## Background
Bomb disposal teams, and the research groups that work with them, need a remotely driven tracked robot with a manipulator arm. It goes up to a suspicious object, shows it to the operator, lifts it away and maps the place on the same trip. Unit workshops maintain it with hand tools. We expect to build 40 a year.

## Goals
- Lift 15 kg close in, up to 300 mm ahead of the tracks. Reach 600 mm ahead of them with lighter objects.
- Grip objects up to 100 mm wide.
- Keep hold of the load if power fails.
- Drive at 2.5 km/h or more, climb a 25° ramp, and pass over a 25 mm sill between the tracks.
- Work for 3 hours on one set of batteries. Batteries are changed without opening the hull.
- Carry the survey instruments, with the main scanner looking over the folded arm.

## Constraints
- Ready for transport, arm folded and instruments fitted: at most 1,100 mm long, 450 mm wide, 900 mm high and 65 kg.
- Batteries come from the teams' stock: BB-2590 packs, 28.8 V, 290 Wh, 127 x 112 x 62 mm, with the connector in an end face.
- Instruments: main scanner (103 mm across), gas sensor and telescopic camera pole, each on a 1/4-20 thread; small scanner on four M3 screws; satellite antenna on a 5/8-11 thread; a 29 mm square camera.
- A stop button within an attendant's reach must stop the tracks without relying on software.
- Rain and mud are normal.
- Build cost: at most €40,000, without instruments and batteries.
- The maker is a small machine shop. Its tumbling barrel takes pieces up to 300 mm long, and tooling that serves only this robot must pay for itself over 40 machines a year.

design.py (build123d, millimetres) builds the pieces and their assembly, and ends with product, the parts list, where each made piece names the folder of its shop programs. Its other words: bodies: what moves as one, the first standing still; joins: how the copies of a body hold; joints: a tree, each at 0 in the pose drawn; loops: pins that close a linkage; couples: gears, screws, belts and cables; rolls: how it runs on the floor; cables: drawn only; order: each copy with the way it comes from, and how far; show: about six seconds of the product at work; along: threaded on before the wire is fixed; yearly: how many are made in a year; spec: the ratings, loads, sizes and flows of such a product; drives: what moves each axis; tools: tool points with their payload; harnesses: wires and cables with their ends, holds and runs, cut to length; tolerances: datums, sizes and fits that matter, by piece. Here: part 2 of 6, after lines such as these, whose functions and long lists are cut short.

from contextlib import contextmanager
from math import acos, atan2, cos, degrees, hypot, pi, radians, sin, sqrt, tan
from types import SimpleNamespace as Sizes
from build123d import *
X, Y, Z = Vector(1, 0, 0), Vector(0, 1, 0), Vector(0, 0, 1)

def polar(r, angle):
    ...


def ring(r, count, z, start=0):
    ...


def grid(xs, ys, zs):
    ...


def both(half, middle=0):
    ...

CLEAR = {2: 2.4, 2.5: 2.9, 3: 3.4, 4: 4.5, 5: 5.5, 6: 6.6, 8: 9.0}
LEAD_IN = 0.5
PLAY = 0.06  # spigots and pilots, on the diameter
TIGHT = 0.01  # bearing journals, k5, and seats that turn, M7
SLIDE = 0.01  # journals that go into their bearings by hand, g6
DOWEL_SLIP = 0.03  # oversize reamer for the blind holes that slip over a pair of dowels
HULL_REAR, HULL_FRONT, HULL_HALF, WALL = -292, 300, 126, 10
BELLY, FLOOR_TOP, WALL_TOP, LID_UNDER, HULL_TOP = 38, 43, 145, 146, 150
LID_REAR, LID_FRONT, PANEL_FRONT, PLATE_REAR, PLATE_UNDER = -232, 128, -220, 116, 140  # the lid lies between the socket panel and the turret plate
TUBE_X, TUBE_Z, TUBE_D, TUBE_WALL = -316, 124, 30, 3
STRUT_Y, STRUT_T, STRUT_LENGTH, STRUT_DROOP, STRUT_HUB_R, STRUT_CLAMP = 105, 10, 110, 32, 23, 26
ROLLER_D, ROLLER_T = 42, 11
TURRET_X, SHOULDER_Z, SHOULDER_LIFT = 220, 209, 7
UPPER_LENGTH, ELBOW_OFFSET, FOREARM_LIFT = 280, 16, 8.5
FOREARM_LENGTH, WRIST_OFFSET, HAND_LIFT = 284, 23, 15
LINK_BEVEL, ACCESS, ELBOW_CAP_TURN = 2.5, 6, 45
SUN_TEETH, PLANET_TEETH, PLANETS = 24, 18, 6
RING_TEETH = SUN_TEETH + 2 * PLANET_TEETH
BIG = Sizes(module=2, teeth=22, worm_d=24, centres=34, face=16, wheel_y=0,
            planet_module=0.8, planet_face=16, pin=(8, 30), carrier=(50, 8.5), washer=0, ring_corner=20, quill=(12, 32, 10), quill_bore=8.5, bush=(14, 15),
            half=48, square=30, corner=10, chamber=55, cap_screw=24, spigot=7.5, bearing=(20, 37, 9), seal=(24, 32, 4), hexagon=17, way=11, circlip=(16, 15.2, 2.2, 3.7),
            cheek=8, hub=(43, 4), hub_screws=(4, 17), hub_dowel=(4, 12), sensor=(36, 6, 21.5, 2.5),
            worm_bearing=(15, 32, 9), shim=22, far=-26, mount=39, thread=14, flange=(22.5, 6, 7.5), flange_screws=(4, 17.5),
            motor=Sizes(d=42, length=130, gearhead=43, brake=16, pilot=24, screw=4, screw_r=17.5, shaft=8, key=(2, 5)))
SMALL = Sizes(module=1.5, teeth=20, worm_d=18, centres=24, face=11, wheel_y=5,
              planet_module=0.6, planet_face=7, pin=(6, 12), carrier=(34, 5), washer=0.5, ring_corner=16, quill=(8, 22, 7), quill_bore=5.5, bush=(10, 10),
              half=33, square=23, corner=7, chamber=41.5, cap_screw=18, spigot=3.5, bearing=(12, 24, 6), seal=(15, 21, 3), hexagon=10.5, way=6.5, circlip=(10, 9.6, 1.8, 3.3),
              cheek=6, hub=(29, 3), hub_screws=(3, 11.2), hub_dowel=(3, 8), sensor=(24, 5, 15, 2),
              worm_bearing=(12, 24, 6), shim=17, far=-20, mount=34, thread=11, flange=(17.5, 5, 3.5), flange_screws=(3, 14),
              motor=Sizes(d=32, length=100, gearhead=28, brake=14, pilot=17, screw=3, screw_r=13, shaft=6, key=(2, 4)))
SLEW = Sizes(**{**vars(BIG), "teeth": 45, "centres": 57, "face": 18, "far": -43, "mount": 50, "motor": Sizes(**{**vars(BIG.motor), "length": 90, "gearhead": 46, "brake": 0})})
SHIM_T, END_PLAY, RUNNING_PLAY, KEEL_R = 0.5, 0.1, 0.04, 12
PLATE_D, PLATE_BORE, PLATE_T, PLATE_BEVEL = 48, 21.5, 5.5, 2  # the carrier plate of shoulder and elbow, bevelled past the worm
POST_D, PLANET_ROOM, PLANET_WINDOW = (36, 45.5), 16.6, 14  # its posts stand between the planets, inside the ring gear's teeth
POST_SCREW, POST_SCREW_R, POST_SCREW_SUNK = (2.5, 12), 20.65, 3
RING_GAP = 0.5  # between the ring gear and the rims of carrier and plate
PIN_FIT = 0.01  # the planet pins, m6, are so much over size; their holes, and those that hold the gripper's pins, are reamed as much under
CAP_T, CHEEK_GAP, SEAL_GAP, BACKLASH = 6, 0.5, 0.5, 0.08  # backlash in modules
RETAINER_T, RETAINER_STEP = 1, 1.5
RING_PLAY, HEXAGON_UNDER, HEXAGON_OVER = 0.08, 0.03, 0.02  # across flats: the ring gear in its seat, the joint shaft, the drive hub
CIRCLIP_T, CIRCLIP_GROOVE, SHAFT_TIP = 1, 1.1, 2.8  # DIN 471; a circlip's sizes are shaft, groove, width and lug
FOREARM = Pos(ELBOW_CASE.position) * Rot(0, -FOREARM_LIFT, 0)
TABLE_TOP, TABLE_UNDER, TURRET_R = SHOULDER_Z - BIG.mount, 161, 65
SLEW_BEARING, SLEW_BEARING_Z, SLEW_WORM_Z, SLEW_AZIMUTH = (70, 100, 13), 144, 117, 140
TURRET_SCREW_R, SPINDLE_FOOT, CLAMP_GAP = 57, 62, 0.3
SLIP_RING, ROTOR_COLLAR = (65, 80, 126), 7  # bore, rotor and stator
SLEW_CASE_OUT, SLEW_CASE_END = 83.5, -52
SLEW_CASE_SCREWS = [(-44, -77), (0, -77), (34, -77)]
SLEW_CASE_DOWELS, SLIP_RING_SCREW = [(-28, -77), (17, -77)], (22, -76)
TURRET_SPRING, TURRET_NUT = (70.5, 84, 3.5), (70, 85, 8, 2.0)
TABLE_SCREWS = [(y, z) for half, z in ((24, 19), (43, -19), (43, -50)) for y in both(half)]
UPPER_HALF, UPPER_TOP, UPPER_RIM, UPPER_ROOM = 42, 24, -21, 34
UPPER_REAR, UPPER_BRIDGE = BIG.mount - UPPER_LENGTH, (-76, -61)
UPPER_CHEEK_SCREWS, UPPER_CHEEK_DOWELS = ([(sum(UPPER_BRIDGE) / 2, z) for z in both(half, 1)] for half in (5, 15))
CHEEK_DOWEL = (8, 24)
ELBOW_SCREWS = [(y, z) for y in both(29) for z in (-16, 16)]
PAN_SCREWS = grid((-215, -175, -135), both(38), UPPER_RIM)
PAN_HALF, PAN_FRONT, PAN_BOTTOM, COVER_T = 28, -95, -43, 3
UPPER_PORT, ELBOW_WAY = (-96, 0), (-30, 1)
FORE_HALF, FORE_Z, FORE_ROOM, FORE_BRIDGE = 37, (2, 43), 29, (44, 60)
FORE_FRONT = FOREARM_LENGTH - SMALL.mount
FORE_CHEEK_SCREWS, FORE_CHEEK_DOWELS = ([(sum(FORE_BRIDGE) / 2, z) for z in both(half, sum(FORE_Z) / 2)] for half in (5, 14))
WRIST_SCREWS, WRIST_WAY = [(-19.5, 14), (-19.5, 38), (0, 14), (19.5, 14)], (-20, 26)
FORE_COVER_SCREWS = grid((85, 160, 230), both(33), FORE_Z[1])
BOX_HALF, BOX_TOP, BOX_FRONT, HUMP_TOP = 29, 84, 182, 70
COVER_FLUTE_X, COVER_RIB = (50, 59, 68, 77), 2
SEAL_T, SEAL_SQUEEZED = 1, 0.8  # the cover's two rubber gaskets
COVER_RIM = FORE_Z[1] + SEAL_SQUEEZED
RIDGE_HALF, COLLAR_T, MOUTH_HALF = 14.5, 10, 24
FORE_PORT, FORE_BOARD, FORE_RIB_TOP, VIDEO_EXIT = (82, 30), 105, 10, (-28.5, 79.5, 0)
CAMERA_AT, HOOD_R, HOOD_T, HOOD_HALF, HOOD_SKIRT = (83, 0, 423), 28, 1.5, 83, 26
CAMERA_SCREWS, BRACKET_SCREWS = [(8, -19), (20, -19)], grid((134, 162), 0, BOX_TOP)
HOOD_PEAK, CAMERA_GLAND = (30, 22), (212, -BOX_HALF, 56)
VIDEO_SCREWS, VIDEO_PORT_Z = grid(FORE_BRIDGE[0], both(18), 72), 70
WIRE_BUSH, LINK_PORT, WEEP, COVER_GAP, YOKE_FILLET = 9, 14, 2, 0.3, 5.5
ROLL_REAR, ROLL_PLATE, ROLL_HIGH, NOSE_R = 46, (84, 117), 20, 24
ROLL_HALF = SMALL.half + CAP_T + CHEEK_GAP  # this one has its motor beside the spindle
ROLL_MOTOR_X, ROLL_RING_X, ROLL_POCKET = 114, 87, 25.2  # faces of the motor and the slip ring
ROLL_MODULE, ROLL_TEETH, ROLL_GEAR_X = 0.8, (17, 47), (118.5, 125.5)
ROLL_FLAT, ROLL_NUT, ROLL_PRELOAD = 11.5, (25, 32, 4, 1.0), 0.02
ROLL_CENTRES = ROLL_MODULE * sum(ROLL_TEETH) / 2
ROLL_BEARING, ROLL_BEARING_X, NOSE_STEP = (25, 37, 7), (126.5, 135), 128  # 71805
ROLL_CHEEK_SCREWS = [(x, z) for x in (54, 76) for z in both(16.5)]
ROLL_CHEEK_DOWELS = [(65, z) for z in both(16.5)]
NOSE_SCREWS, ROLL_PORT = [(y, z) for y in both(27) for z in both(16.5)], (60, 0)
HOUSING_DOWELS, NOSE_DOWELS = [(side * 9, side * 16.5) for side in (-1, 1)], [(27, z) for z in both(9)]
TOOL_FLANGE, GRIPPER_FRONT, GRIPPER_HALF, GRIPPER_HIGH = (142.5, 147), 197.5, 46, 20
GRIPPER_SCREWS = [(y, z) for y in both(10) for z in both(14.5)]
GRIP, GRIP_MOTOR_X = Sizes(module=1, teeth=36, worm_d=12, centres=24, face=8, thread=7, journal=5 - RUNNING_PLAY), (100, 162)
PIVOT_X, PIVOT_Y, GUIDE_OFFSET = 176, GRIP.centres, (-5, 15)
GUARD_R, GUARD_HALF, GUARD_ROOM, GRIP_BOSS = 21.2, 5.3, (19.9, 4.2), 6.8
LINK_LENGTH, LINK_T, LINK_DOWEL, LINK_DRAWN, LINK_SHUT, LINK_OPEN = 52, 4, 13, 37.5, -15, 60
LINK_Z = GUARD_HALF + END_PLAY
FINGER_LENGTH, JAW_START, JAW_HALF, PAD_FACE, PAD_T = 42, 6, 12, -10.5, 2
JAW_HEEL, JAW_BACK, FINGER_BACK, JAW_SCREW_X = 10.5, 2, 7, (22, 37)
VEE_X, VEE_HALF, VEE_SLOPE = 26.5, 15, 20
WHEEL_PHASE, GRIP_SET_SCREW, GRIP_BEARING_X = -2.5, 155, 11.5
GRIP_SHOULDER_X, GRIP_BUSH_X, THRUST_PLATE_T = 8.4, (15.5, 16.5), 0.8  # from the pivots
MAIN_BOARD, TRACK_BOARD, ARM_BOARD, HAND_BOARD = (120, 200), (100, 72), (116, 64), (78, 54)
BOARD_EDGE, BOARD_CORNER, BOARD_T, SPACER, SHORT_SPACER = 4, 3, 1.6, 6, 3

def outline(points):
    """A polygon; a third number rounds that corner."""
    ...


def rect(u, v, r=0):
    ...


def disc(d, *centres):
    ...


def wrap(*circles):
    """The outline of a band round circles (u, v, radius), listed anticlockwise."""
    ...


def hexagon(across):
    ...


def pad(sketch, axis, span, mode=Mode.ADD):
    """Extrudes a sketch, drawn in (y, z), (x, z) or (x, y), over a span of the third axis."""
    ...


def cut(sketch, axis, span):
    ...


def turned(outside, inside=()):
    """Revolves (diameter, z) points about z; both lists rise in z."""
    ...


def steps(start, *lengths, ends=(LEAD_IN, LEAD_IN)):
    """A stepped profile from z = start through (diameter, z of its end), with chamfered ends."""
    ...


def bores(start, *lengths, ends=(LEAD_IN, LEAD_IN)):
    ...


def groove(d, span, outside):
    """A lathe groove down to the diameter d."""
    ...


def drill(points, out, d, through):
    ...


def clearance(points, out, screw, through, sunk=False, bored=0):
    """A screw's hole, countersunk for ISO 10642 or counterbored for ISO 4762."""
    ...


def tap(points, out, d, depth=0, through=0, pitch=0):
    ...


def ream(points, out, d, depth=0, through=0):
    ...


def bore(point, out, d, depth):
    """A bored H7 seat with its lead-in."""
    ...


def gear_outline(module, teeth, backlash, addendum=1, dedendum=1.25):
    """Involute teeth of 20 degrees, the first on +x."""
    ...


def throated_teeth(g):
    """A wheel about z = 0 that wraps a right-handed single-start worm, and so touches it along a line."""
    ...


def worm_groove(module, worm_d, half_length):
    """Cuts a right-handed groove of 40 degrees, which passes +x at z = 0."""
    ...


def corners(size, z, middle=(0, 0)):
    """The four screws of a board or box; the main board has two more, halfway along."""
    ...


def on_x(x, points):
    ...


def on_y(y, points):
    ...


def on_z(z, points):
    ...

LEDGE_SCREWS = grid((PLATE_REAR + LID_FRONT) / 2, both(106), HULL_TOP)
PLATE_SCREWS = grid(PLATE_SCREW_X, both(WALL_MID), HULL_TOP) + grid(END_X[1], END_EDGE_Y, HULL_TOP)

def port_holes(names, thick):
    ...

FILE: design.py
def make_strut():
    """x runs from the cross tube to the roller. The slit frees a jaw, which the screw draws onto the tube."""
    half, tip = both(STRUT_T / 2), STRUT_LENGTH
    with BuildPart() as strut:
        pad(wrap((0, 0, STRUT_HUB_R), (tip, 0, 11)), "z", half)
        pad(outline([(62, 0), (68, -30, 2), (tip, -10), (tip, 0)]), "z", half)
        cut(wrap((0, 0, 1.7), (36, 0, 1.7)) + wrap((36, 0, 1.7), (36, -30, 1.7)), "z", half)
        bore((0, 0, half[1]), Z, TUBE_D, STRUT_T)
        ream([(tip, 0, half[1])], Z, 10, through=STRUT_T)
        cut(outline([(STRUT_CLAMP - 8, 30), (STRUT_CLAMP - 8, 17, 3.2), (60, 17), (60, 30)]), "z", half)
        clearance([(STRUT_CLAMP, 17, 0)], Y, 5, 15.3)
        tap([(STRUT_CLAMP, -1.7, 0)], Y, 5, through=19.5)
    return strut.part


def make_roller():
    with BuildPart() as roller:
        turned(steps(0, (ROLLER_D, ROLLER_T), ends=(2, 2)), bores(0, (6.2, ROLLER_T), ends=(0, 0)))
    return roller.part


def make_roller_sleeve():
    with BuildPart() as sleeve:
        turned(steps(-STRUT_T / 2 - 0.5, (10 - 0.08, STRUT_T / 2 + 0.5), ends=(0.3, 0.3)), bores(-STRUT_T / 2 - 0.5, (6.2, STRUT_T / 2 + 0.5), ends=(0, 0)))
    return sleeve.part


# ---------------------------------------------------------------- gearboxes: one pattern in two sizes
# The worm turns the wheel and its sun, the ring stands in the case, and the joint shaft carries the planets.
# At the shoulder's rated 160 N m the wheel has 51 N m, the worm 2.3 kN of thrust, and the sun's teeth 250 MPa at the root and 1300 on the flank.
# At the wrist's 39 N m the wheel has 12.4 N m and the worm 0.8 kN; the sun's teeth are stressed alike.
# The planets run, greased, on hardened pins. At shoulder and elbow each pin is held at both ends, in the joint shaft and in the carrier plate; the wrist's short pins stand in the shaft alone.
# The far bearing locates the yoke both ways: its outer ring lies between cap and retainer, its inner ring between the shaft's shoulder and the drive hub, which a circlip keeps on.
# Together they leave 0.2 of float, against 0.5 of room at each cheek. A second retainer keeps the near bearing in its cap.

def stations(g):
    """Places along a gearbox's axis, from the encoder out to the driven hub."""
    inner = g.wheel_y - g.face / 2 - 2
    wall = inner - g.quill[2] - 2
    back = g.half - g.spigot - RETAINER_T - 0.3
    carrier = back - g.carrier[1]
    planets = carrier - g.planet_face - END_PLAY
    outer = g.half + CAP_T - g.seal[2] - SEAL_GAP
    cheek = g.half + CAP_T + CHEEK_GAP
    top = cheek + g.cheek + g.hub[1]
    return Sizes(end=wall - g.sensor[1], wall=wall, inner=inner, floor=planets - END_PLAY - g.washer, planets=planets, carrier=carrier, back=back,
                 outer=outer, cheek=cheek, hub=cheek + g.cheek, top=top, tip=top + SHAFT_TIP)


def planet_pins(g, z):
    return ring(g.planet_module * (SUN_TEETH + PLANET_TEETH) / 2, PLANETS, z)


def post_screws(z):
    return ring(POST_SCREW_R, PLANETS, z, 180 / PLANETS)


def ring_seat(g, play=0):
    """The rounded square that keeps the ring gear from turning."""
    return rect(both((g.chamber - play) / 2), both((g.chamber - play) / 2), g.ring_corner)


def worm_journals(g):
    """The far one, g6, slides into its bearing at the bottom of the case, where no anvil reaches; the near one, k5, has its bearing pressed on at the bench."""
    return g.worm_bearing[0] - SLIDE, g.worm_bearing[0] + TIGHT


def worm(g):
    (far, near), wide = worm_journals(g), g.worm_bearing[2]
    neck = g.worm_d - 2.5 * g.module - 0.2
    tip = g.worm_d + 2 * g.module
    crest = [(tip, z) for z in both(g.thread - (tip - neck) / 2)]  # bevelled, so that the thread leaves no feather edge
    with BuildPart() as shaft:
        turned(steps(g.far, (far, g.far + wide), (neck, -g.thread), ends=(LEAD_IN, 0)) + crest + steps(g.thread, (neck, g.mount - SHIM_T - wide), (near, g.mount - SHIM_T), ends=(0, LEAD_IN)),
               bores(g.far, (g.motor.shaft, g.mount - SHIM_T), ends=(0, 0)))
        worm_groove(g.module, g.worm_d, g.thread)
        cut(rect((0, g.motor.key[1]), both(g.motor.key[0] / 2)), "z", (g.far, g.mount))  # DIN 6885 keyway
    return shaft.part


def worm_wheel(g):
    """Its splined bore takes the stub teeth of the sun."""
    with BuildPart() as wheel:
        add(throated_teeth(g))
        cut(gear_outline(g.planet_module, SUN_TEETH, 0, 0.05, 1.1), "z", both(g.face))
    return wheel.part


def sun_gear(g):
    """Its teeth are turned down to the pitch circle under the worm wheel, which stops against the rest."""
    at, m = stations(g), g.planet_module
    (start, end), seat_span = (at.inner + END_PLAY, at.carrier - END_PLAY), both(g.face / 2, g.wheel_y)
    with BuildPart() as sun:
        turned(steps(start, (m * (SUN_TEETH - 3.5), seat_span[0]), (m * SUN_TEETH, seat_span[1]), (m * (SUN_TEETH + 2) + 0.1, end), ends=(0, 0)),
               bores(start, (g.bush[0], start + g.bush[1] + 2), (g.quill[0] + 0.5, end), ends=(0.3, 0)))
        pad(gear_outline(m, SUN_TEETH, BACKLASH * m), "z", (start, end), Mode.INTERSECT)
    return sun.part


def sun_bush(g):
    return sleeve(g.quill[0] + RUNNING_PLAY, *g.bush, stations(g).inner + END_PLAY + 2)


def planet(g):
    m = g.planet_module
    with BuildPart() as gear:
        turned(steps(0, (m * (PLANET_TEETH + 2) + 0.1, g.planet_face), ends=(0, 0)), bores(0, (g.pin[0] + RUNNING_PLAY, g.planet_face), ends=(0.3, 0.3)))
        pad(gear_outline(m, PLANET_TEETH, BACKLASH * m), "z", (0, g.planet_face), Mode.INTERSECT)
    return gear.part


def ring_blank(g):
    """The big one is counterbored round the carrier's rim."""
    at = stations(g)
    start, end = at.floor + g.washer, g.half - g.spigot - RETAINER_T - END_PLAY
    with BuildPart() as blank:
        pad(ring_seat(g, RING_PLAY), "z", (start, end))
        chamfer(blank.faces().sort_by(Axis.Z)[0].edges(), LEAD_IN)
        bore((0, 0, start), -Z, g.planet_module * (RING_TEETH - 1.5), end - start)
        if g is BIG:
            cut(disc(g.carrier[0] + 2 * RING_GAP), "z", (at.carrier, end))
    return blank.part


def ring_gear(g):
    blank = ring_blank(g)
    with BuildPart() as gear:
        add(blank)
        cut(gear_outline(g.planet_module, RING_TEETH, -BACKLASH * g.planet_module, 1.25, 1), "z", (0, g.half))
    return gear.part


def planet_washer(g):
    """Lies under the wrist's ring gear, and keeps the planets on their pins."""
    floor = stations(g).floor
    with BuildPart() as washer:
        pad(ring_seat(g, 0.5) - disc(g.planet_module * (SUN_TEETH + 2) + 1.2), "z", (floor, floor + g.washer))
    return washer.part


def joint_shaft(g):
    """In one piece: the quill on which the sun runs, the planet carrier, the journal and the hexagon."""
    at, (journal, _, wide) = stations(g), g.bearing
    post_seat = [(POST_D[1], at.carrier + RING_GAP)] if g is BIG else []
    with BuildPart() as shaft:
        turned(steps(at.end, (g.quill[0] - SLIDE, at.carrier), *post_seat, (g.carrier[0], at.back), (journal + 3.5, at.outer - wide), (journal + TIGHT, at.outer - 0.5), (journal - 0.5, at.top),
                     (g.circlip[0], at.tip)), bores(at.end, (g.quill_bore, at.tip)))
        groove(g.circlip[1], (at.top, at.top + CIRCLIP_GROOVE), g.circlip[0])
        cut(disc(journal + 2) - hexagon(g.hexagon - HEXAGON_UNDER), "z", (at.outer - 0.3, at.top))
        ream(planet_pins(g, at.carrier), -Z, g.pin[0] - PIN_FIT, through=g.carrier[1])
        if g is BIG:
            clearance(post_screws(at.back), Z, POST_SCREW[0], g.carrier[1], bored=POST_SCREW_SUNK)
    return shaft.part


def bearing_cap(g):
    with BuildPart() as cap:
        pad(rect(both(g.square), both(g.square), g.corner), "z", (0, CAP_T))
        pad(disc(g.chamber - PLAY), "z", (-g.spigot, 0))
        chamfer(cap.faces().sort_by(Axis.Z)[0].edges(), LEAD_IN)
        bore((0, 0, -g.spigot), -Z, g.bearing[1], g.bearing[2])
        bore((0, 0, CAP_T), Z, g.seal[1], g.seal[2] + 2 * SEAL_GAP)
        clearance(grid(both(g.cap_screw), both(g.cap_screw), CAP_T), Z, 3, CAP_T, sunk=True)
    return cap.part


def bearing_retainer(g):
    """Lies under a cap's spigot, and reaches over the bearing's outer ring."""
    with BuildPart() as retainer:
        pad(disc(g.chamber - 0.3) - disc(g.bearing[1] - 3), "z", (-g.spigot - RETAINER_T, -g.spigot))
    return retainer.part


def drive_hub(g):
    """Its three dowel holes are reamed through hub and cheek once these are screwed together; the two then stay a pair."""
    at = stations(g)
    with BuildPart() as hub:
        turned(steps(at.outer, (g.seal[0] - PLAY, at.hub), (g.hub[0], at.top)), bores(at.outer, (g.hexagon, at.top), ends=(0, 0)))
        cut(hexagon(g.hexagon + HEXAGON_OVER), "z", (at.outer, at.top))
        ream(ring(g.hub_screws[1], 3, at.top), Z, g.hub_dowel[0], through=g.hub[1])
        clearance(ring(g.hub_screws[1], 6, at.top, 30), Z, g.hub_screws[0], g.hub[1])
    return hub.part


def idle_hub(g):
    """Its journal slides into the bearing of the shut case."""
    at = stations(g)
    with BuildPart() as hub:
        turned(steps(at.outer - g.bearing[2], (g.bearing[0] - SLIDE, at.outer), (g.seal[0] - PLAY, at.hub), (g.hub[0], at.top), (g.hexagon, at.top + 2.5), ends=(LEAD_IN, 1.5)))
        clearance(ring(g.hub_screws[1], 6, at.top, 30), Z, g.hub_screws[0], g.hub[1])
    return hub.part


def motor_flange(g):
    """The shoulder's passes through the turret spindle, so that the motor can be changed from below."""
    (half, thick, corner), (screw, spread) = g.flange, g.flange_screws
    with BuildPart() as flange:
        pad(rect(both(half), both(half), corner), "z", (0, thick))
        ream([(0, 0, thick)], Z, g.motor.pilot, through=thick)
        clearance(ring(g.motor.screw_r, 4, 0), -Z, g.motor.screw, thick, sunk=True)
        clearance(grid(both(spread), both(spread), thick), Z, screw, thick)
    return flange.part


def worm_way(g):
    """The worm's bore, with the relief behind its far bearing and the motor flange's screws."""
    screw, spread = g.flange_screws
    bore((g.mount, g.wheel_y, -g.centres), X, g.worm_bearing[1], g.mount - g.far)
    cut(disc(g.worm_bearing[1] - 4, (g.wheel_y, -g.centres)), "x", (g.far - 1, g.far))
    tap(grid(g.mount, both(spread, g.wheel_y), both(spread, -g.centres)), X, screw, 2 * screw + 1)


def gear_chambers(g, cap_turn=0):
    """The ring gear's pocket, the wheel's chamber, the encoder's chamber, and the quill's bearing in the wall between them."""
    at = stations(g)
    cut(Rot(0, 0, cap_turn) * ring_seat(g), "y", (at.floor, g.half))
    cut(disc(g.module * (g.teeth + 3) + 1), "y", (at.inner, at.floor))
    bore((0, at.inner, 0), Y, g.quill[1], g.quill[2])
    bore((0, -g.half, 0), -Y, g.chamber, g.spigot + RETAINER_T + END_PLAY)
    cut(disc(g.chamber - 2 * RETAINER_STEP), "y", (-g.half, at.wall))
    cut(disc(g.quill[1] - 4), "y", (at.wall, at.inner))
    tap(grid(0, at.wall, both(g.sensor[2])), -Y, g.sensor[3], 2 * g.sensor[3] + 0.5)
    for side in (-1, 1):
        tap(on_y(side * g.half, ring(g.cap_screw * sqrt(2), 4, 0, 45 + cap_turn)), Y * side, 3, 7)


def make_worm():
    return worm(BIG)


def make_turret_worm():
    return worm(SLEW)


def make_wrist_worm():
    return worm(SMALL)


def make_worm_wheel():
    return worm_wheel(BIG)


def make_wrist_worm_wheel():
    return worm_wheel(SMALL)


def make_sun_gear():
    return sun_gear(BIG)


def make_wrist_sun_gear():
    return sun_gear(SMALL)


def make_planet():
    return planet(BIG)


def make_wrist_planet():
    return planet(SMALL)


def make_ring_gear():
    return ring_gear(BIG)


def make_wrist_ring_gear():
    return ring_gear(SMALL)


def make_carrier_plate():
    """Holds the planet pins' other ends. Its six posts are screwed to the joint shaft, and the pin holes are reamed through both; the two then stay a pair."""
    g, at = BIG, stations(BIG)
    face, (screw, length) = at.floor - PLATE_T, POST_SCREW
    orbit = planet_pins(g, face)[0][0]
    window = disc(PLANET_ROOM, (orbit, 0)) + rect((orbit, PLATE_D), both(PLANET_WINDOW / 2))
    with BuildPart() as plate:
        turned(steps(face, (PLATE_D, at.floor - RING_GAP), (POST_D[1], at.carrier), ends=(PLATE_BEVEL, 0)),
               bores(face, (PLATE_BORE, at.floor), (POST_D[0], at.carrier), ends=(0.3, 0)))
        for k in range(PLANETS):
            cut(Rot(0, 0, 360 * k / PLANETS) * window, "z", (at.floor, at.carrier))
        tap(post_screws(at.carrier), Z, screw, length + POST_SCREW_SUNK - g.carrier[1] + 1)
        ream(planet_pins(g, face), -Z, g.pin[0] - PIN_FIT, through=PLATE_T)
    return plate.part


def make_wrist_planet_washer():
    return planet_washer(SMALL)


def make_joint_shaft():
    return joint_shaft(BIG)


def make_wrist_joint_shaft():
    return joint_shaft(SMALL)


def make_bearing_cap():
    return bearing_cap(BIG)


def make_wrist_bearing_cap():
    return bearing_cap(SMALL)


def make_bearing_retainer():
    return bearing_retainer(BIG)


def make_wrist_bearing_retainer():
    return bearing_retainer(SMALL)


def make_drive_hub():
    return drive_hub(BIG)


def make_wrist_drive_hub():
    return drive_hub(SMALL)


def make_idle_hub():
    return idle_hub(BIG)


def make_wrist_idle_hub():
    return idle_hub(SMALL)


def make_motor_flange():
    return motor_flange(BIG)


def make_wrist_motor_flange():
    return motor_flange(SMALL)


def make_shoulder_case():
    g = BIG
    keel, heel = -g.centres - g.flange[0], -g.centres - 41  # the heel shuts the turret's bore
    with BuildPart() as case:
        pad(outline([(g.mount, g.square), (-g.square, g.square, g.corner), (-g.square, keel, KEEL_R), (g.mount - 3, keel, 10.5), (g.mount - 3, heel), (g.mount, heel)]), "y", both(g.half))
        gear_chambers(g)
        worm_way(g)
        cut(wrap((-30, -g.centres, 5.5), (-30, -8, 5.5)), "x", (10, g.mount))  # wire way up from the turret
        tap(on_x(g.mount, TABLE_SCREWS), X, 5, 9)
    return case.part


def make_elbow_case():
    g = BIG
    keel, point = PAN_BOTTOM - ELBOW_OFFSET, g.square * sqrt(2)
    with BuildPart() as case:
        pad(outline([(*polar(point, 90 * k), g.corner) for k in range(4)]), "y", both(g.half))
        pad(outline([(g.mount, UPPER_TOP - ELBOW_OFFSET), (9, point - 9), (0, 0), (8 - point, -8), (-g.square, g.square - point, KEEL_R), (-g.square, keel, KEEL_R), (g.mount, keel)]), "y", both(UPPER_HALF))
        gear_chambers(g, ELBOW_CAP_TURN)
        worm_way(g)
        cut(wrap((-30, -18, 5.5), (-30, -11, 5.5)), "x", (18, g.mount))  # wire way from the upper arm
        tap([(g.mount, y, z - ELBOW_OFFSET) for y, z in ELBOW_SCREWS if z < 0], X, 5, 10)
        tap([(g.mount, y, z - ELBOW_OFFSET) for y, z in ELBOW_SCREWS if z > 0], X, 5, through=g.mount - g.chamber / 2 + RETAINER_STEP + 0.5)
    return case.part


def make_wrist_case():
    """Drawn like the others, with the worm below; it is fitted with the worm on top."""
    g = SMALL
    keel = -g.centres - g.flange[0]
    with BuildPart() as case:
        pad(outline([(g.mount, g.square), (-g.square, g.square, g.corner), (-g.square, -g.square, g.corner), (g.mount, -g.square)]), "y", both(g.half))
        pad(rect((g.square + 2, g.mount), both(g.square - 3), 3), "y", both(47))
        collar = lambda z: outline([(g.mount, 0), (0, 0), (0, z), (g.mount - COLLAR_T, z, 5.3), (g.mount - COLLAR_T, WRIST_OFFSET - HUMP_TOP), (g.mount, WRIST_OFFSET - HUMP_TOP)])
        pad(collar(-g.square), "y", both(BOX_HALF))  # the forearm's cover seals against it
        pad(collar(keel) + outline([(0, 0), (-g.square, 0), (-g.square, keel, 8), (0, keel)]), "y", both(RIDGE_HALF, g.wheel_y))
        gear_chambers(g)
        worm_way(g)
        drill([(g.mount, WRIST_WAY[0], WRIST_OFFSET - WRIST_WAY[1])], X, 9, g.mount - 15)  # wire way from the forearm
        tap([(g.mount, y, WRIST_OFFSET - z) for y, z in WRIST_SCREWS], X, 4, 9)
    return case.part


# ---------------------------------------------------------------- turret

SLEW_CASE = Pos(TURRET_X, 0, SLEW_WORM_Z) * Rot(0, 0, SLEW_AZIMUTH + 90) * Rot(-90, 0, 0)


def make_turret_plate():
    centre = (TURRET_X, 0)
    with BuildPart() as plate:
        pad(rect((PLATE_REAR, HULL_FRONT), both(HULL_HALF)), "z", (PLATE_UNDER, HULL_TOP))
        cut(rect((PLATE_REAR, LID_FRONT), both(HULL_HALF)), "z", (WALL_TOP, HULL_TOP))  # ledge for the lid
        bore((*centre, HULL_TOP), Z, SLEW_BEARING[1], HULL_TOP - SLEW_BEARING_Z)
        cut(disc(90, centre), "z", (PLATE_UNDER, HULL_TOP))
        clearance(PLATE_SCREWS, Z, 5, WALL)
        clearance([(TURRET_X + x, y, z) for x, y, z in ring(TURRET_SCREW_R, 6, PLATE_UNDER)], -Z, 6, WALL, sunk=True)
        tap(on_z(WALL_TOP, LEDGE_SCREWS), Z, 4, through=WALL_TOP - PLATE_UNDER)
        port_holes(["far"], WALL)
        tap([(SLEW_CASE * Pos(x, SLEW_WORM_Z - HULL_TOP, z)).position for x, z in SLEW_CASE_SCREWS], Z, 5, through=WALL)
        ream([(SLEW_CASE * Pos(x, SLEW_WORM_Z - HULL_TOP, z)).position for x, z in SLEW_CASE_DOWELS], Z, 4, through=WALL)
    return plate.part


def make_turret_ring():
    """Stands off the plate, so that its screws clamp the crossed-roller bearing's outer ring."""
    under, top = HULL_TOP + CLAMP_GAP, TABLE_UNDER - 1
    with BuildPart() as collar:
        turned(steps(under, (2 * TURRET_R, top), ends=(LEAD_IN, 1)), bores(under, (SLEW_BEARING[1], SLEW_BEARING_Z + SLEW_BEARING[2]), (90, top)))
        tap(ring(TURRET_SCREW_R, 6, under), -Z, 6, through=top - under)
    return collar.part


def make_turret_spindle():
    """The table, and under it the sleeve in which the shoulder motor hangs: bearing and wheel seat, M70x2, slip ring seat."""
    with BuildPart() as spindle:
        turned(steps(SPINDLE_FOOT, (SLIP_RING[0] - PLAY, 96), (SLEW_BEARING[0], SLEW_BEARING_Z + SLEW_BEARING[2]), (78, TABLE_UNDER), (2 * TURRET_R, TABLE_TOP), ends=(LEAD_IN, 1)),
               bores(SPINDLE_FOOT, (58, 156), (62, 165), (76, TABLE_TOP)))
        clearance([(BIG.centres + z, y, TABLE_UNDER) for y, z in TABLE_SCREWS], -Z, 5, TABLE_TOP - TABLE_UNDER, sunk=True)
    return spindle.part


def make_turret_nut():
    """Sets the turret's clutch. Two holes take a hook spanner."""
    thread, outside, thick, _ = TURRET_NUT
    wall = (outside - thread) / 2 + 0.5
    with BuildPart() as nut:
        turned(steps(0, (outside, thick)), bores(0, (thread, thick), ends=(0, 0)))
        for side in (-1, 1):
            drill([(side * outside / 2, 0, thick / 2)], X * side, 4, wall)
            tap([(0, side * outside / 2, thick / 2)], Y * side, 4, through=wall)
    return nut.part


def make_turret_wheel():
    """By DIN 3996 its flanks bear 280 MPa at the rated 50 N m and 420 when the clutch slips, of the bronze's 660."""
    half, top = SLEW.face / 2, SLEW_BEARING_Z - SLEW_WORM_Z
    with BuildPart() as wheel:
        add(throated_teeth(SLEW))
        turned(steps(half, (79, top), ends=(0, LEAD_IN)))
        bore((0, 0, top), Z, SLEW_BEARING[0] + RUNNING_PLAY, top + half)
    return wheel.part


def make_turret_worm_case():
    g, height = SLEW, (SLEW_WORM_Z - PLATE_UNDER, SLEW.flange[0])
    with BuildPart() as case:
        pad(rect((SLEW_CASE_END, g.mount), (-SLEW_CASE_OUT, g.flange[0] - g.centres)), "y", height)
        cut(disc(102), "y", height)
        worm_way(g)
        clearance(on_y(height[1], SLEW_CASE_SCREWS), Y, 5, height[1] - height[0], sunk=True)
        tap(on_y(height[1], [SLIP_RING_SCREW]), Y, 4, 8)
        ream(on_y(height[0], SLEW_CASE_DOWELS), -Y, 4, 7)
    return case.part


# ---------------------------------------------------------------- links

def cheek_holes(g, port=None):
    ream([(0, g.cheek / 2, 0)], Y, g.seal[0], through=g.cheek)
    tap(on_y(g.cheek / 2, ring(g.hub_screws[1], 6, 0, 30)), Y, g.hub_screws[0], through=g.cheek)
    ream(on_y(g.cheek / 2, ring(g.hub_screws[1], 3, 0)), Y, g.hub_dowel[0], through=g.cheek)
    tap(on_y(g.cheek / 2, duct_screws(g, port)), Y, 3, through=g.cheek)


def cheek_fixing(screws, pins):
    """Two solid dowels carry the joint's torque, at 120 MPa of shear under the peak."""
    ream(on_y(BIG.cheek / 2, pins), Y, CHEEK_DOWEL[0], through=BIG.cheek)
    clearance(on_y(BIG.cheek / 2, screws), Y, 5, BIG.cheek)


def bridge_fixing(screws, pins):
    for side in (-1, 1):
        face = side * stations(BIG).cheek
        ream(on_y(face, pins), Y * side, CHEEK_DOWEL[0], CHEEK_DOWEL[1] - BIG.cheek + 1)
        tap(on_y(face, screws), Y * side, 5, 14)

def duct_screws(g, port):
    """The two screws of the cable cover that leads from a hub to the port of its link."""
    along, out = Vector(port).normalized(), g.hub[0] / 2 + 15
    return [(along.X * out - along.Y * side, along.Y * out + along.X * side) for side in both(g.way + 5.2)]


def make_shoulder_cheek():
    rear = UPPER_BRIDGE[0] + 3
    with BuildPart() as cheek:
        pad(wrap((0, 0, 27), (rear, UPPER_TOP - 3, 3), (rear, UPPER_RIM, 3)), "y", both(BIG.cheek / 2))
        cheek_holes(BIG, UPPER_PORT)
        cheek_fixing(UPPER_CHEEK_SCREWS, UPPER_CHEEK_DOWELS)
    return cheek.part


def make_elbow_cheek():
    front = FORE_BRIDGE[1] - 4
    with BuildPart() as cheek:
        pad(wrap((0, 0, 25), (front, FORE_Z[0] + 4, 4), (front, FORE_Z[1] + 4, 4), (FORE_BRIDGE[0], FORE_Z[1] + 4, 4)), "y", both(BIG.cheek / 2))
        cheek_holes(BIG, FORE_PORT)
        cheek_fixing(FORE_CHEEK_SCREWS, FORE_CHEEK_DOWELS)
    return cheek.part


def make_wrist_cheek():
    front, half = ROLL_PLATE[0] - 3, ROLL_HIGH - 2
    with BuildPart() as cheek:
        pad(wrap((0, 0, 17.5), (ROLL_REAR + 4, -half, 3), (front, -half, 3), (front, half, 3), (ROLL_REAR + 4, half, 3)), "y", both(SMALL.cheek / 2))
        cheek_holes(SMALL, ROLL_PORT)
        drill(on_y(SMALL.cheek / 2, [ROLL_PORT]), Y, WIRE_BUSH, SMALL.cheek)  # wire way
        clearance(on_y(SMALL.cheek / 2, ROLL_CHEEK_SCREWS), Y, 3, SMALL.cheek)
        ream(on_y(SMALL.cheek / 2, ROLL_CHEEK_DOWELS), Y, 3, through=SMALL.cheek)
    return cheek.part


def cable_cover(g, port, wall, step=0, heads=()):
    """Covers the far hub, and the wires from there to the port in the link's wall; beyond x = step it reaches down to that wall.
    Its rim runs unbroken round the screw heads, and is bedded in sealant"""
    at, hub_r, duct_r = stations(g), g.hub[0] / 2 + 1, g.way
    roof = at.tip + 1.5 * g.way
    shape = lambda grow: disc(2 * (hub_r + grow)) + [wrap((0, 0, duct_r + grow), (*port, duct_r + grow)), *(disc(10.5 + 2 * grow, head) for head in heads)]
    with BuildPart() as cover:
        pad(shape(2), "y", (wall, roof + 2))
        chamfer(cover.faces().sort_by(Axis.Y)[-1].edges(), 1.5)
        pad(wrap(*((x, z, 4) for x, z in duct_screws(g, port))), "y", (at.hub, at.hub + 3))
        if port == FORE_PORT:  # the video unit's leads leave through a grommet
            pad(disc(g.quill_bore + 4, VIDEO_EXIT[1:]), "x", (VIDEO_EXIT[0], 0))
            drill([VIDEO_EXIT], -X, g.quill_bore, 8)
        cut(shape(0), "y", (wall, roof))
        if step:
            cut(outline([(-step, 0), (2 * step, 0), (2 * step, wall), (step, wall, YOKE_FILLET - COVER_GAP), (step, at.hub), (-step, at.hub)]), "z", both(60))
        clearance(on_y(at.hub + 3, duct_screws(g, port)), Y, 3, 3)
    return cover.part


def make_shoulder_cable_cover():
    return cable_cover(BIG, UPPER_PORT, UPPER_HALF + COVER_GAP, UPPER_BRIDGE[0] - COVER_GAP)


def make_elbow_cable_cover():
    return cable_cover(BIG, FORE_PORT, FORE_HALF + COVER_GAP, FORE_BRIDGE[1] + COVER_GAP, FORE_CHEEK_SCREWS)


def make_wrist_cable_cover():
    return cable_cover(SMALL, ROLL_PORT, stations(SMALL).hub)


def make_upper_arm():
    """A trough that is open below, with the shoulder yoke's bridge at its front."""
    height, room = (UPPER_RIM, UPPER_TOP), (UPPER_RIM, UPPER_TOP - 3)
    bulkhead, yoke = UPPER_REAR + 8, stations(BIG).cheek
    with BuildPart() as arm:
        pad(outline([(UPPER_REAR, -UPPER_HALF), (UPPER_BRIDGE[0], -UPPER_HALF, YOKE_FILLET), (UPPER_BRIDGE[0], -yoke), (UPPER_BRIDGE[1], -yoke),
                     (UPPER_BRIDGE[1], yoke), (UPPER_BRIDGE[0], yoke), (UPPER_BRIDGE[0], UPPER_HALF, YOKE_FILLET), (UPPER_REAR, UPPER_HALF)]), "z", height)
        chamfer(arm.faces().sort_by(Axis.Z)[-1].edges(), LINK_BEVEL)
        cut(rect((bulkhead, UPPER_BRIDGE[0] - 4), both(UPPER_ROOM), 5.5), "z", room)
        cut(wrap(*((bulkhead + 5.5, y, 5.5) for y in both(UPPER_ROOM))), "z", room)  # corner reliefs for the screw heads
        cut(rect((UPPER_REAR, bulkhead), both(BIG.flange[0] + 1)), "z", (UPPER_RIM, 6))  # the elbow motor passes here
        drill([(UPPER_REAR, *ELBOW_WAY)], -X, BIG.way, 9)
        drill(on_y(UPPER_HALF, [UPPER_PORT]), Y, LINK_PORT, UPPER_HALF - UPPER_ROOM)
        clearance(on_x(UPPER_REAR, ELBOW_SCREWS), -X, 5, 8)
        drill(on_x(UPPER_BRIDGE[1], ELBOW_SCREWS), X, ACCESS, 21)  # a straight key reaches the elbow's screws
        tap(PAN_SCREWS, -Z, 3, 7)
        bridge_fixing(UPPER_CHEEK_SCREWS, UPPER_CHEEK_DOWELS)
    return arm.part


def make_motor_pan():
    under = UPPER_RIM - COVER_T
    with BuildPart() as pan:
        pad(rect((UPPER_REAR + 0.2, UPPER_BRIDGE[0]), both(UPPER_HALF), 1), "z", (under, UPPER_RIM))
        keel = lambda wall: outline([(UPPER_REAR + 0.2, wall - PAN_HALF), (PAN_FRONT - wall, wall - PAN_HALF, 9 - wall), (PAN_FRONT - wall, PAN_HALF - wall, 9 - wall), (UPPER_REAR + 0.2, PAN_HALF - wall)])
        pad(keel(0), "z", (PAN_BOTTOM, under))
        cut(keel(2.5), "z", (PAN_BOTTOM + 2, UPPER_RIM))
        clearance(on_z(under, PAN_SCREWS), -Z, 3, COVER_T)
        drill([(PAN_FRONT - 4.5, 0, PAN_BOTTOM)], -Z, WEEP, 2)  # weep hole at the stowed arm's lowest point
    return pan.part


def make_forearm():
    """A trough that is open above, with the elbow yoke's bridge at its rear."""
    (bottom, top), yoke, bulkhead = FORE_Z, stations(BIG).cheek, FORE_FRONT - 8
    ribs = both(HAND_BOARD[0] / 2 - BOARD_EDGE, FORE_BOARD)
    with BuildPart() as arm:
        pad(outline([(FORE_FRONT, -FORE_HALF), (FORE_BRIDGE[1], -FORE_HALF, YOKE_FILLET), (FORE_BRIDGE[1], -yoke), (FORE_BRIDGE[0], -yoke),
                     (FORE_BRIDGE[0], yoke), (FORE_BRIDGE[1], yoke), (FORE_BRIDGE[1], FORE_HALF, YOKE_FILLET), (FORE_FRONT, FORE_HALF)]), "z", FORE_Z)
        chamfer(arm.faces().sort_by(Axis.Z)[0].edges(), LINK_BEVEL)
        cut(rect((FORE_BRIDGE[1] + 3, bulkhead), both(FORE_ROOM), 5.5), "z", (FORE_RIB_TOP, top))
        for span in ((ribs[0] + 3.5, ribs[1] - 3.5), (ribs[1] + 3.5, bulkhead)):  # the driver board stands on the ribs
            cut(rect(span, both(FORE_ROOM), 5.5), "z", (bottom + 3, top))
            drill([(span[0] + 2, 0, bottom)], -Z, WEEP, 3)  # weep hole
        cut(rect((bulkhead, FORE_FRONT), both(SMALL.flange[0] + 1, SMALL.wheel_y)), "z", (28.5, top))
        drill([(FORE_FRONT, *WRIST_WAY)], X, BIG.way, 9)
        drill(on_y(FORE_HALF, [FORE_PORT]), Y, LINK_PORT, FORE_HALF - FORE_ROOM)
        clearance(on_x(FORE_FRONT, WRIST_SCREWS), X, 4, 8)
        drill(on_x(FORE_BRIDGE[0], WRIST_SCREWS), -X, ACCESS, 19)  # a straight key reaches the wrist's screws
        tap(corners(HAND_BOARD, FORE_RIB_TOP, (FORE_BOARD, 0)), Z, 3, through=FORE_RIB_TOP - bottom)
        tap(FORE_COVER_SCREWS, Z, 3, 8)
        bridge_fixing(FORE_CHEEK_SCREWS, FORE_CHEEK_DOWELS)
    return arm.part


def make_forearm_cover():
    rim, rear, front, room = COVER_RIM, FORE_BRIDGE[0], FORE_FRONT - SEAL_SQUEEZED, BOX_HALF - 2.5
    with BuildPart() as cover:
        pad(rect((rear, front), both(FORE_HALF), 1), "z", (rim, rim + COVER_T))
        pad(rect((rear, BOX_FRONT), both(BOX_HALF), 4), "z", (rim, BOX_TOP))
        chamfer(cover.faces().sort_by(Axis.Z)[-1].edges(), LINK_BEVEL)
        pad(rect((BOX_FRONT - 10, front), both(BOX_HALF)), "z", (rim, HUMP_TOP))
        flutes = disc(11, *((x, y) for x in COVER_FLUTE_X for y in both(BOX_HALF + 5.5)))
        pad(rect((COVER_FLUTE_X[0], COVER_FLUTE_X[-1]), both(BOX_HALF + COVER_RIB)) - flutes, "z", (rim, BOX_TOP - 2 * LINK_BEVEL))
        cut(rect((rear + 6, front - 2.5), both(room), 5.5) + rect((BOX_FRONT, front), both(MOUTH_HALF)), "z", (rim, HUMP_TOP - 2.5))  # the wrist motor passes through the mouth
        cut(rect((rear + 6, BOX_FRONT - 4), both(room), 5.5), "z", (rim, BOX_TOP - 6))
        clearance(on_z(rim + COVER_T, FORE_COVER_SCREWS), Z, 3, COVER_T)
        tap(BRACKET_SCREWS, Z, 4, through=6)
        tap([CAMERA_GLAND], -Y, 8, through=BOX_HALF - room, pitch=1.0)
        tap(VIDEO_SCREWS, -X, 3, through=6)
        drill([(rear, 0, VIDEO_PORT_Z)], -X, WIRE_BUSH, 6)
    return cover.part


def make_cover_gasket():
    """Drawn free."""
    free = (FORE_Z[1], FORE_Z[1] + SEAL_T)
    with BuildPart() as gasket:
        pad(rect((FORE_BRIDGE[0], FORE_FRONT), both(FORE_HALF), 1), "z", free)
        cut(rect((FORE_BRIDGE[1] + 3, FORE_FRONT - 8), both(FORE_ROOM), 5.5) + rect((BOX_FRONT, FORE_FRONT), both(MOUTH_HALF)), "z", free)
        cut(disc(CLEAR[3], *on_z(0, FORE_COVER_SCREWS)), "z", free)
    return gasket.part


def make_collar_gasket():
    """Stuck to the wrist case round the motor."""
    foot = FORE_Z[1] + SEAL_T
    with BuildPart() as gasket:
        pad(rect(both(BOX_HALF), (foot, HUMP_TOP)) - rect(both(MOUTH_HALF), (foot, HUMP_TOP - 4.5)), "x", (FORE_FRONT - SEAL_T, FORE_FRONT))
    return gasket.part


def make_camera_bracket():
    screws = [(FOREARM.inverse() * Pos(CAMERA_AT) * Pos(x, 0, z)).position for x, z in CAMERA_SCREWS]
    middle = sum(x for x, _, _ in BRACKET_SCREWS) / 2
    with BuildPart() as bracket:
        pad(rect(both(22, middle - 2), both(HOOD_R), 3), "z", (BOX_TOP, BOX_TOP + 9))
        for side in (-1, 1):
            pad(rect(both(17, middle - 4), sorted((side * 22.2, side * HOOD_R))), "z", (BOX_TOP, screws[0].Z + 7))
            clearance([(p.X, side * HOOD_R, p.Z) for p in screws], Y * side, 4, HOOD_R - 22.2)
        clearance(on_z(BOX_TOP + 9, BRACKET_SCREWS), Z, 4, 9, bored=4.5)
    return bracket.part


def make_camera_hood():
    arch = lambda r: disc(2 * r) - rect(both(r), (-r, 0)) + rect(both(r), (-HOOD_SKIRT, 0))
    with BuildPart() as hood:
        pad(arch(HOOD_R + HOOD_T) - arch(HOOD_R), "x", both(HOOD_HALF))
        cut(outline([(HOOD_HALF, HOOD_PEAK[1] - HOOD_SKIRT), (HOOD_HALF, -HOOD_SKIRT), (HOOD_HALF - HOOD_PEAK[0], -HOOD_SKIRT)]), "y", both(2 * HOOD_R))
        cut(disc(CLEAR[4], *CAMERA_SCREWS), "y", both(2 * HOOD_R))
    return hood.part


# ---------------------------------------------------------------- wrist roll

def roll_section():
    return rect(both(ROLL_HALF), both(ROLL_HIGH), 3)


def nose_section():
    """The roll housing's section, swelling round the large gear."""
    corner = [(y, z, 3) for y, z in ((ROLL_HALF - 3, 3 - ROLL_HIGH), (ROLL_HALF - 3, ROLL_HIGH - 3), (3 - ROLL_HALF, ROLL_HIGH - 3), (3 - ROLL_HALF, 3 - ROLL_HIGH))]
    return wrap(*corner[:2], (0, 0, NOSE_R), *corner[2:], (0, 0, NOSE_R))


def make_roll_housing():
    front = ROLL_PLATE[0]
    with BuildPart() as housing:
        pad(roll_section(), "x", (ROLL_REAR, front))
        pad(disc(ROLL_POCKET + 2.4, (-ROLL_CENTRES, 0)), "x", (ROLL_REAR - 16, ROLL_REAR))  # the motor's brake lies beside the wrist worm
        cut(wrap((-ROLL_CENTRES, 0, ROLL_POCKET / 2), (22, 0, ROLL_POCKET / 2)), "x", (ROLL_REAR + 2.5, front))
        cut(disc(ROLL_POCKET - 1, (-ROLL_CENTRES, 0)), "x", (ROLL_REAR - 14.5, front))
        tap(on_x(front, NOSE_SCREWS), X, 3, 8)
        ream(on_x(front, HOUSING_DOWELS), X, 3 + DOWEL_SLIP, 5)
        drill(on_y(ROLL_HALF, [ROLL_PORT]), Y, WIRE_BUSH, 6)
        for side in (-1, 1):
            tap(on_y(side * ROLL_HALF, ROLL_CHEEK_SCREWS), Y * side, 3, 7.5)
            ream(on_y(side * ROLL_HALF, ROLL_CHEEK_DOWELS), Y * side, 3, 5)
    return housing.part


def make_roll_plate():
    """Carries the motor on its front wall and the slip ring on its rear one. The nose's four long screws pass outside it."""
    (rear, front), lobe = ROLL_PLATE, ROLL_HALF - ROLL_CENTRES
    with BuildPart() as plate:
        pad(wrap((ROLL_CENTRES, 0, lobe), (0, 0, NOSE_R - 2), (-ROLL_CENTRES, 0, lobe), (0, 0, NOSE_R - 2)), "x", ROLL_PLATE)
        # Pockets for the motor, the spindle's tail and its nut, and one to save weight
        cut(disc(ROLL_POCKET - 0.6, (-ROLL_CENTRES, 0)), "x", (rear, ROLL_MOTOR_X))
        cut(disc(30), "x", (ROLL_RING_X, front))
        cut(disc(ROLL_NUT[1] + 1.5), "x", (ROLL_MOTOR_X - 1, front))
        cut(disc(17, (ROLL_CENTRES, 0)), "x", (rear, front - 9))
        ream([(front, -ROLL_CENTRES, 0)], X, ROLL_MOTOR.pilot, through=front - ROLL_MOTOR_X)
        clearance(grid(front, -ROLL_CENTRES, both(ROLL_MOTOR.screw_r)), X, ROLL_MOTOR.screw, front - ROLL_MOTOR_X, sunk=True)
        tap([(rear, 0, 0)], -X, 12, through=ROLL_RING_X - rear, pitch=1.0)
        ream(on_x(rear, HOUSING_DOWELS), -X, 3, 5)
        ream(on_x(front, NOSE_DOWELS), X, 3, 5)
    return plate.part


def make_roll_nose():
    (rear, front), (_, seat_d, wide), face = ROLL_BEARING_X, ROLL_BEARING, ROLL_PLATE[1]
    with BuildPart() as nose:
        pad(nose_section(), "x", (face, NOSE_STEP))
        pad(disc(2 * NOSE_R - 1), "x", (face, front + wide))
        chamfer(nose.faces().sort_by(Axis.X)[-1].edges(), 1.5)
        cut(disc(41) + wrap((-ROLL_CENTRES, 0, 9), (0, 0, 9)), "x", (face, rear))
        bore((rear, 0, 0), -X, seat_d, wide)
        bore((front + wide, 0, 0), X, seat_d, wide)
        cut(disc(seat_d - 4), "x", (rear, front))
        clearance(on_x(NOSE_STEP, NOSE_SCREWS), X, 3, NOSE_STEP - face)
        ream(on_x(face, NOSE_DOWELS), -X, 3 + DOWEL_SLIP, 5)
    return nose.part


def make_roll_spindle():
    """Hollow for the grip motor; the gear sits on a flat, under a nut M25x1. Its tail passes the roll motor."""
    tail, (back, face) = ROLL_RING_X + 1, TOOL_FLANGE
    with BuildPart() as spindle:
        turned(steps(tail, (22.5, ROLL_MOTOR_X), (ROLL_BEARING[0], back - 0.5), (28, back), (46, face)), bores(tail, (10, tail + 3), (19.5, face), ends=(0, LEAD_IN)))
        cut(rect((ROLL_FLAT, 14), both(8)), "z", (tail, ROLL_BEARING_X[0]))
        tap([(y, z, face) for y, z in GRIPPER_SCREWS], Z, 4, through=face - back)
    return spindle.part


def make_roll_nut():
    """A pin socket turns it, from its face"""
    thread, outside, thick, _ = ROLL_NUT
    with BuildPart() as nut:
        turned(steps(0, (outside, thick), ends=(0.3, 0.3)), bores(0, (thread, thick), ends=(0, 0)))
        drill(ring((thread + outside) / 4, 6, thick), Z, 1.6, thick)
    return nut.part


def make_roll_spacer():
    """Ground thinner than the rib between the outer rings, so that the nut preloads the bearings back to back"""
    with BuildPart() as spacer:
        pad(disc(28.6) - disc(ROLL_BEARING[0] + 0.3), "z", (ROLL_BEARING_X[0] + ROLL_BEARING[2], ROLL_BEARING_X[1] - ROLL_PRELOAD))
    return spacer.part


def make_roll_gear():
    back, face = ROLL_GEAR_X
    with BuildPart() as gear:
        turned(steps(back, (ROLL_MODULE * (ROLL_TEETH[1] + 2) + 0.1, face), (28.5, ROLL_BEARING_X[0]), ends=(0, 0)))
        pad(gear_outline(ROLL_MODULE, ROLL_TEETH[1], BACKLASH * ROLL_MODULE), "z", (back, face + 2), Mode.INTERSECT)
        cut(disc(ROLL_BEARING[0] + 0.12) - rect((ROLL_FLAT + 0.06, 14), both(8)), "z", (back, face + 2))
    return gear.part


def make_roll_pinion():
    back, face = ROLL_GEAR_X
    with BuildPart() as pinion:
        turned(steps(back + 0.5, (ROLL_MODULE * (ROLL_TEETH[0] + 2) + 0.1, face), ends=(0, 0)), bores(back + 0.5, (6.1, face), ends=(0, 0)))
        pad(gear_outline(ROLL_MODULE, ROLL_TEETH[0], BACKLASH * ROLL_MODULE), "z", (back, face), Mode.INTERSECT)
        cut(rect((0, 4), both(1)), "z", (back, face))  # DIN 6885 keyway
    return pinion.part


# ---------------------------------------------------------------- gripper

def make_gripper_body():
    rear, slot, seat_x = TOOL_FLANGE[1], LINK_Z + LINK_T + END_PLAY, PIVOT_X + GRIP_BEARING_X
    guide_x, guide_y = PIVOT_X + GUIDE_OFFSET[0], PIVOT_Y + GUIDE_OFFSET[1]
    with BuildPart() as body:
        half = [(rear, GRIPPER_HALF, 6), (PIVOT_X + 10, GRIPPER_HALF, 5), (GRIPPER_FRONT, 30, 5)]
        pad(outline([(x, -y, r) for x, y, r in half] + half[::-1]), "z", both(GRIPPER_HIGH))
        chamfer(body.faces().sort_by(Axis.Z)[-1].edges() + body.faces().sort_by(Axis.Z)[0].edges(), 1.5)
        cut(wrap((PIVOT_X - GUARD_R, 0, GUARD_HALF), (seat_x - GUARD_HALF - 0.5, 0, GUARD_HALF)), "y", both(GRIPPER_HALF))
        for side in (-1, 1):
            cut(rect((PIVOT_X, GRIPPER_FRONT), both(GUARD_HALF)), "y", (side * GRIP_BOSS, side * GRIPPER_HALF))
            cut(rect((PIVOT_X - 16, GRIPPER_FRONT + 6), both(slot), 5.5), "y", (side * 12, side * GRIPPER_HALF))
        bore((rear, 0, 0), -X, 19, GRIP_MOTOR_X[1] - rear)
        # The worm's chamber, and the seats of its thrust bearing and its bush
        cut(disc(15), "x", (GRIP_MOTOR_X[1], seat_x))
        cut(disc(11), "x", (PIVOT_X + GRIP_BUSH_X[0], GRIPPER_FRONT))
        ream([(PIVOT_X + GRIP_BUSH_X[0], 0, 0)], X, 8, through=GRIP_BUSH_X[0] - GRIP_BEARING_X)
        ream(grid(PIVOT_X, both(PIVOT_Y), GRIPPER_HIGH) + grid(guide_x, both(guide_y), GRIPPER_HIGH), Z, 4 - PIN_FIT, through=2 * GRIPPER_HIGH)
        tap([(GRIP_SET_SCREW, 0, GRIPPER_HIGH)], Z, 6, through=12)
        clearance(on_x(GRIPPER_FRONT, GRIPPER_SCREWS), X, 4, GRIPPER_FRONT - rear, bored=GRIPPER_FRONT - rear - 35.5)
    return body.part


def make_grip_bush():
    start = GRIP_BEARING_X + 0.2
    with BuildPart() as bush:
        turned(steps(start, (8 + 0.03, GRIP_BUSH_X[0]), (10.5, GRIP_BUSH_X[1]), ends=(0.3, 0.2)), bores(start, (5, GRIP_BUSH_X[1]), ends=(0, 0)))
    return bush.part


def make_grip_worm():
    """Gripping pushes it forward, onto the needle thrust bearing."""
    start, tip = GRIP_MOTOR_X[1] + 0.5 - PIVOT_X, GRIP_BUSH_X[1] + 0.1
    with BuildPart() as shaft:
        turned(steps(start, (9.3, -GRIP.thread), (GRIP.worm_d + 2 * GRIP.module, GRIP.thread), (9.3, GRIP_SHOULDER_X), (GRIP.journal, tip), ends=(LEAD_IN, 0.2)))
        worm_groove(GRIP.module, GRIP.worm_d, GRIP.thread)
        ream([(0, 0, start)], -Z, 4, 10)
        tap([(0, 4.65, -10.3)], Y, 3, through=3.5)
        tap([(0, 0, tip)], Z, 3, 6.5)
    return shaft.part


def make_finger_wheel():
    """By DIN 3996 its flanks bear 400 MPa at the rated grip and 440 at the current limit, of the bronze's 660."""
    with BuildPart() as wheel:
        add(throated_teeth(GRIP))
        ream([(0, 0, GRIP.face / 2)], Z, 4.1, through=GRIP.face)
        ream([(*polar(LINK_DOWEL, WHEEL_PHASE), GRIP.face / 2)], Z, 4, through=GRIP.face)
    return wheel.part


def make_wheel_guard():
    """Fills the gripper's slot round a wheel and keeps grit from the mesh: it is open only toward the worm. The links' dowel swings in its arc."""
    mouth, (room, room_half) = GRIP_BOSS - PIVOT_Y, GUARD_ROOM
    with BuildSketch() as arc:
        SlotArc(Edge.make_three_point_arc(*(polar(LINK_DOWEL, a) for a in (LINK_SHUT - 3, LINK_DRAWN, LINK_OPEN + 1))), 4.8)
    with BuildPart() as guard:
        pad(outline([(-GUARD_R, mouth), (GUARD_R, mouth), (GUARD_R, GUARD_R, GUARD_R), (-GUARD_R, GUARD_R)]), "z", both(GUARD_HALF))
        pad(disc(2 * GUARD_HALF, (-GUARD_R, 0)), "y", (mouth, GUARD_R))
        cut(wrap((0, 0, room), (0, 2 * mouth, room)), "z", both(room_half))
        cut(disc(19.4, (-PIVOT_Y, 0)), "x", (-2 * GUARD_R, GRIP_MOTOR_X[1] + 0.2 - PIVOT_X))
        cut(disc(4.4) + arc.sketch, "z", both(GUARD_HALF))
    return guard.part


def make_finger_link():
    with BuildPart() as link:
        pad(wrap((0, 0, 5), (LINK_LENGTH, 0, 5)), "z", both(LINK_T / 2))
        ream([(0, 0, LINK_T / 2)], Z, 4.1, through=LINK_T)
        ream(grid((LINK_DOWEL, LINK_LENGTH), 0, LINK_T / 2), Z, 4 - PIN_FIT, through=LINK_T)
    return link.part


def make_finger():
    """The tongue lies between the links; the tip carries the jaw."""
    face, (u, v) = PAD_FACE + PAD_T, GUIDE_OFFSET
    with BuildPart() as finger:
        pad(outline([(-4, face, 3), (JAW_HEEL, face), (JAW_HEEL, JAW_BACK, 3.2), (FINGER_LENGTH, JAW_BACK), (FINGER_LENGTH, FINGER_BACK, 1.5),
                     (17, FINGER_BACK, 3.2), (JAW_HEEL + 1, v + 6, 3), (u - 6, v + 6, 3)]), "z", both(JAW_HALF))
        for side in (-1, 1):
            cut(rect((-20, JAW_START), (-20, 30)), "z", (side * GUARD_HALF, side * JAW_HALF))
        ream([(0, 0, GUARD_HALF), (u, v, GUARD_HALF)], Z, 4.1, through=2 * GUARD_HALF)
        clearance(grid(JAW_SCREW_X, FINGER_BACK, 0), Y, 3, FINGER_BACK - JAW_BACK)
    return finger.part


VEE_ROOT = PAD_FACE + PAD_T + VEE_HALF * tan(radians(VEE_SLOPE))


def make_jaw():
    """Its vee holds a pipe by form as well as by friction."""
    face, start = PAD_FACE + PAD_T, 2 * VEE_X - FINGER_LENGTH
    with BuildPart() as jaw:
        pad(outline([(start, face), (VEE_X - VEE_HALF, face), (VEE_X, VEE_ROOT, 3.2), (VEE_X + VEE_HALF, face), (FINGER_LENGTH, face), (FINGER_LENGTH, JAW_BACK), (start, JAW_BACK, 3.2)]), "z", both(JAW_HALF))
        tap(grid(JAW_SCREW_X, JAW_BACK, 0), Y, 3, through=JAW_BACK - face)
    return jaw.part


def make_finger_pad():
    """One for each flank of the vee; x runs up the flank from its root."""
    with BuildPart() as rubber:
        pad(rect((1.5, VEE_HALF + 1), both(JAW_HALF), 2), "y", (-PAD_T, 0))
    return rubber.part
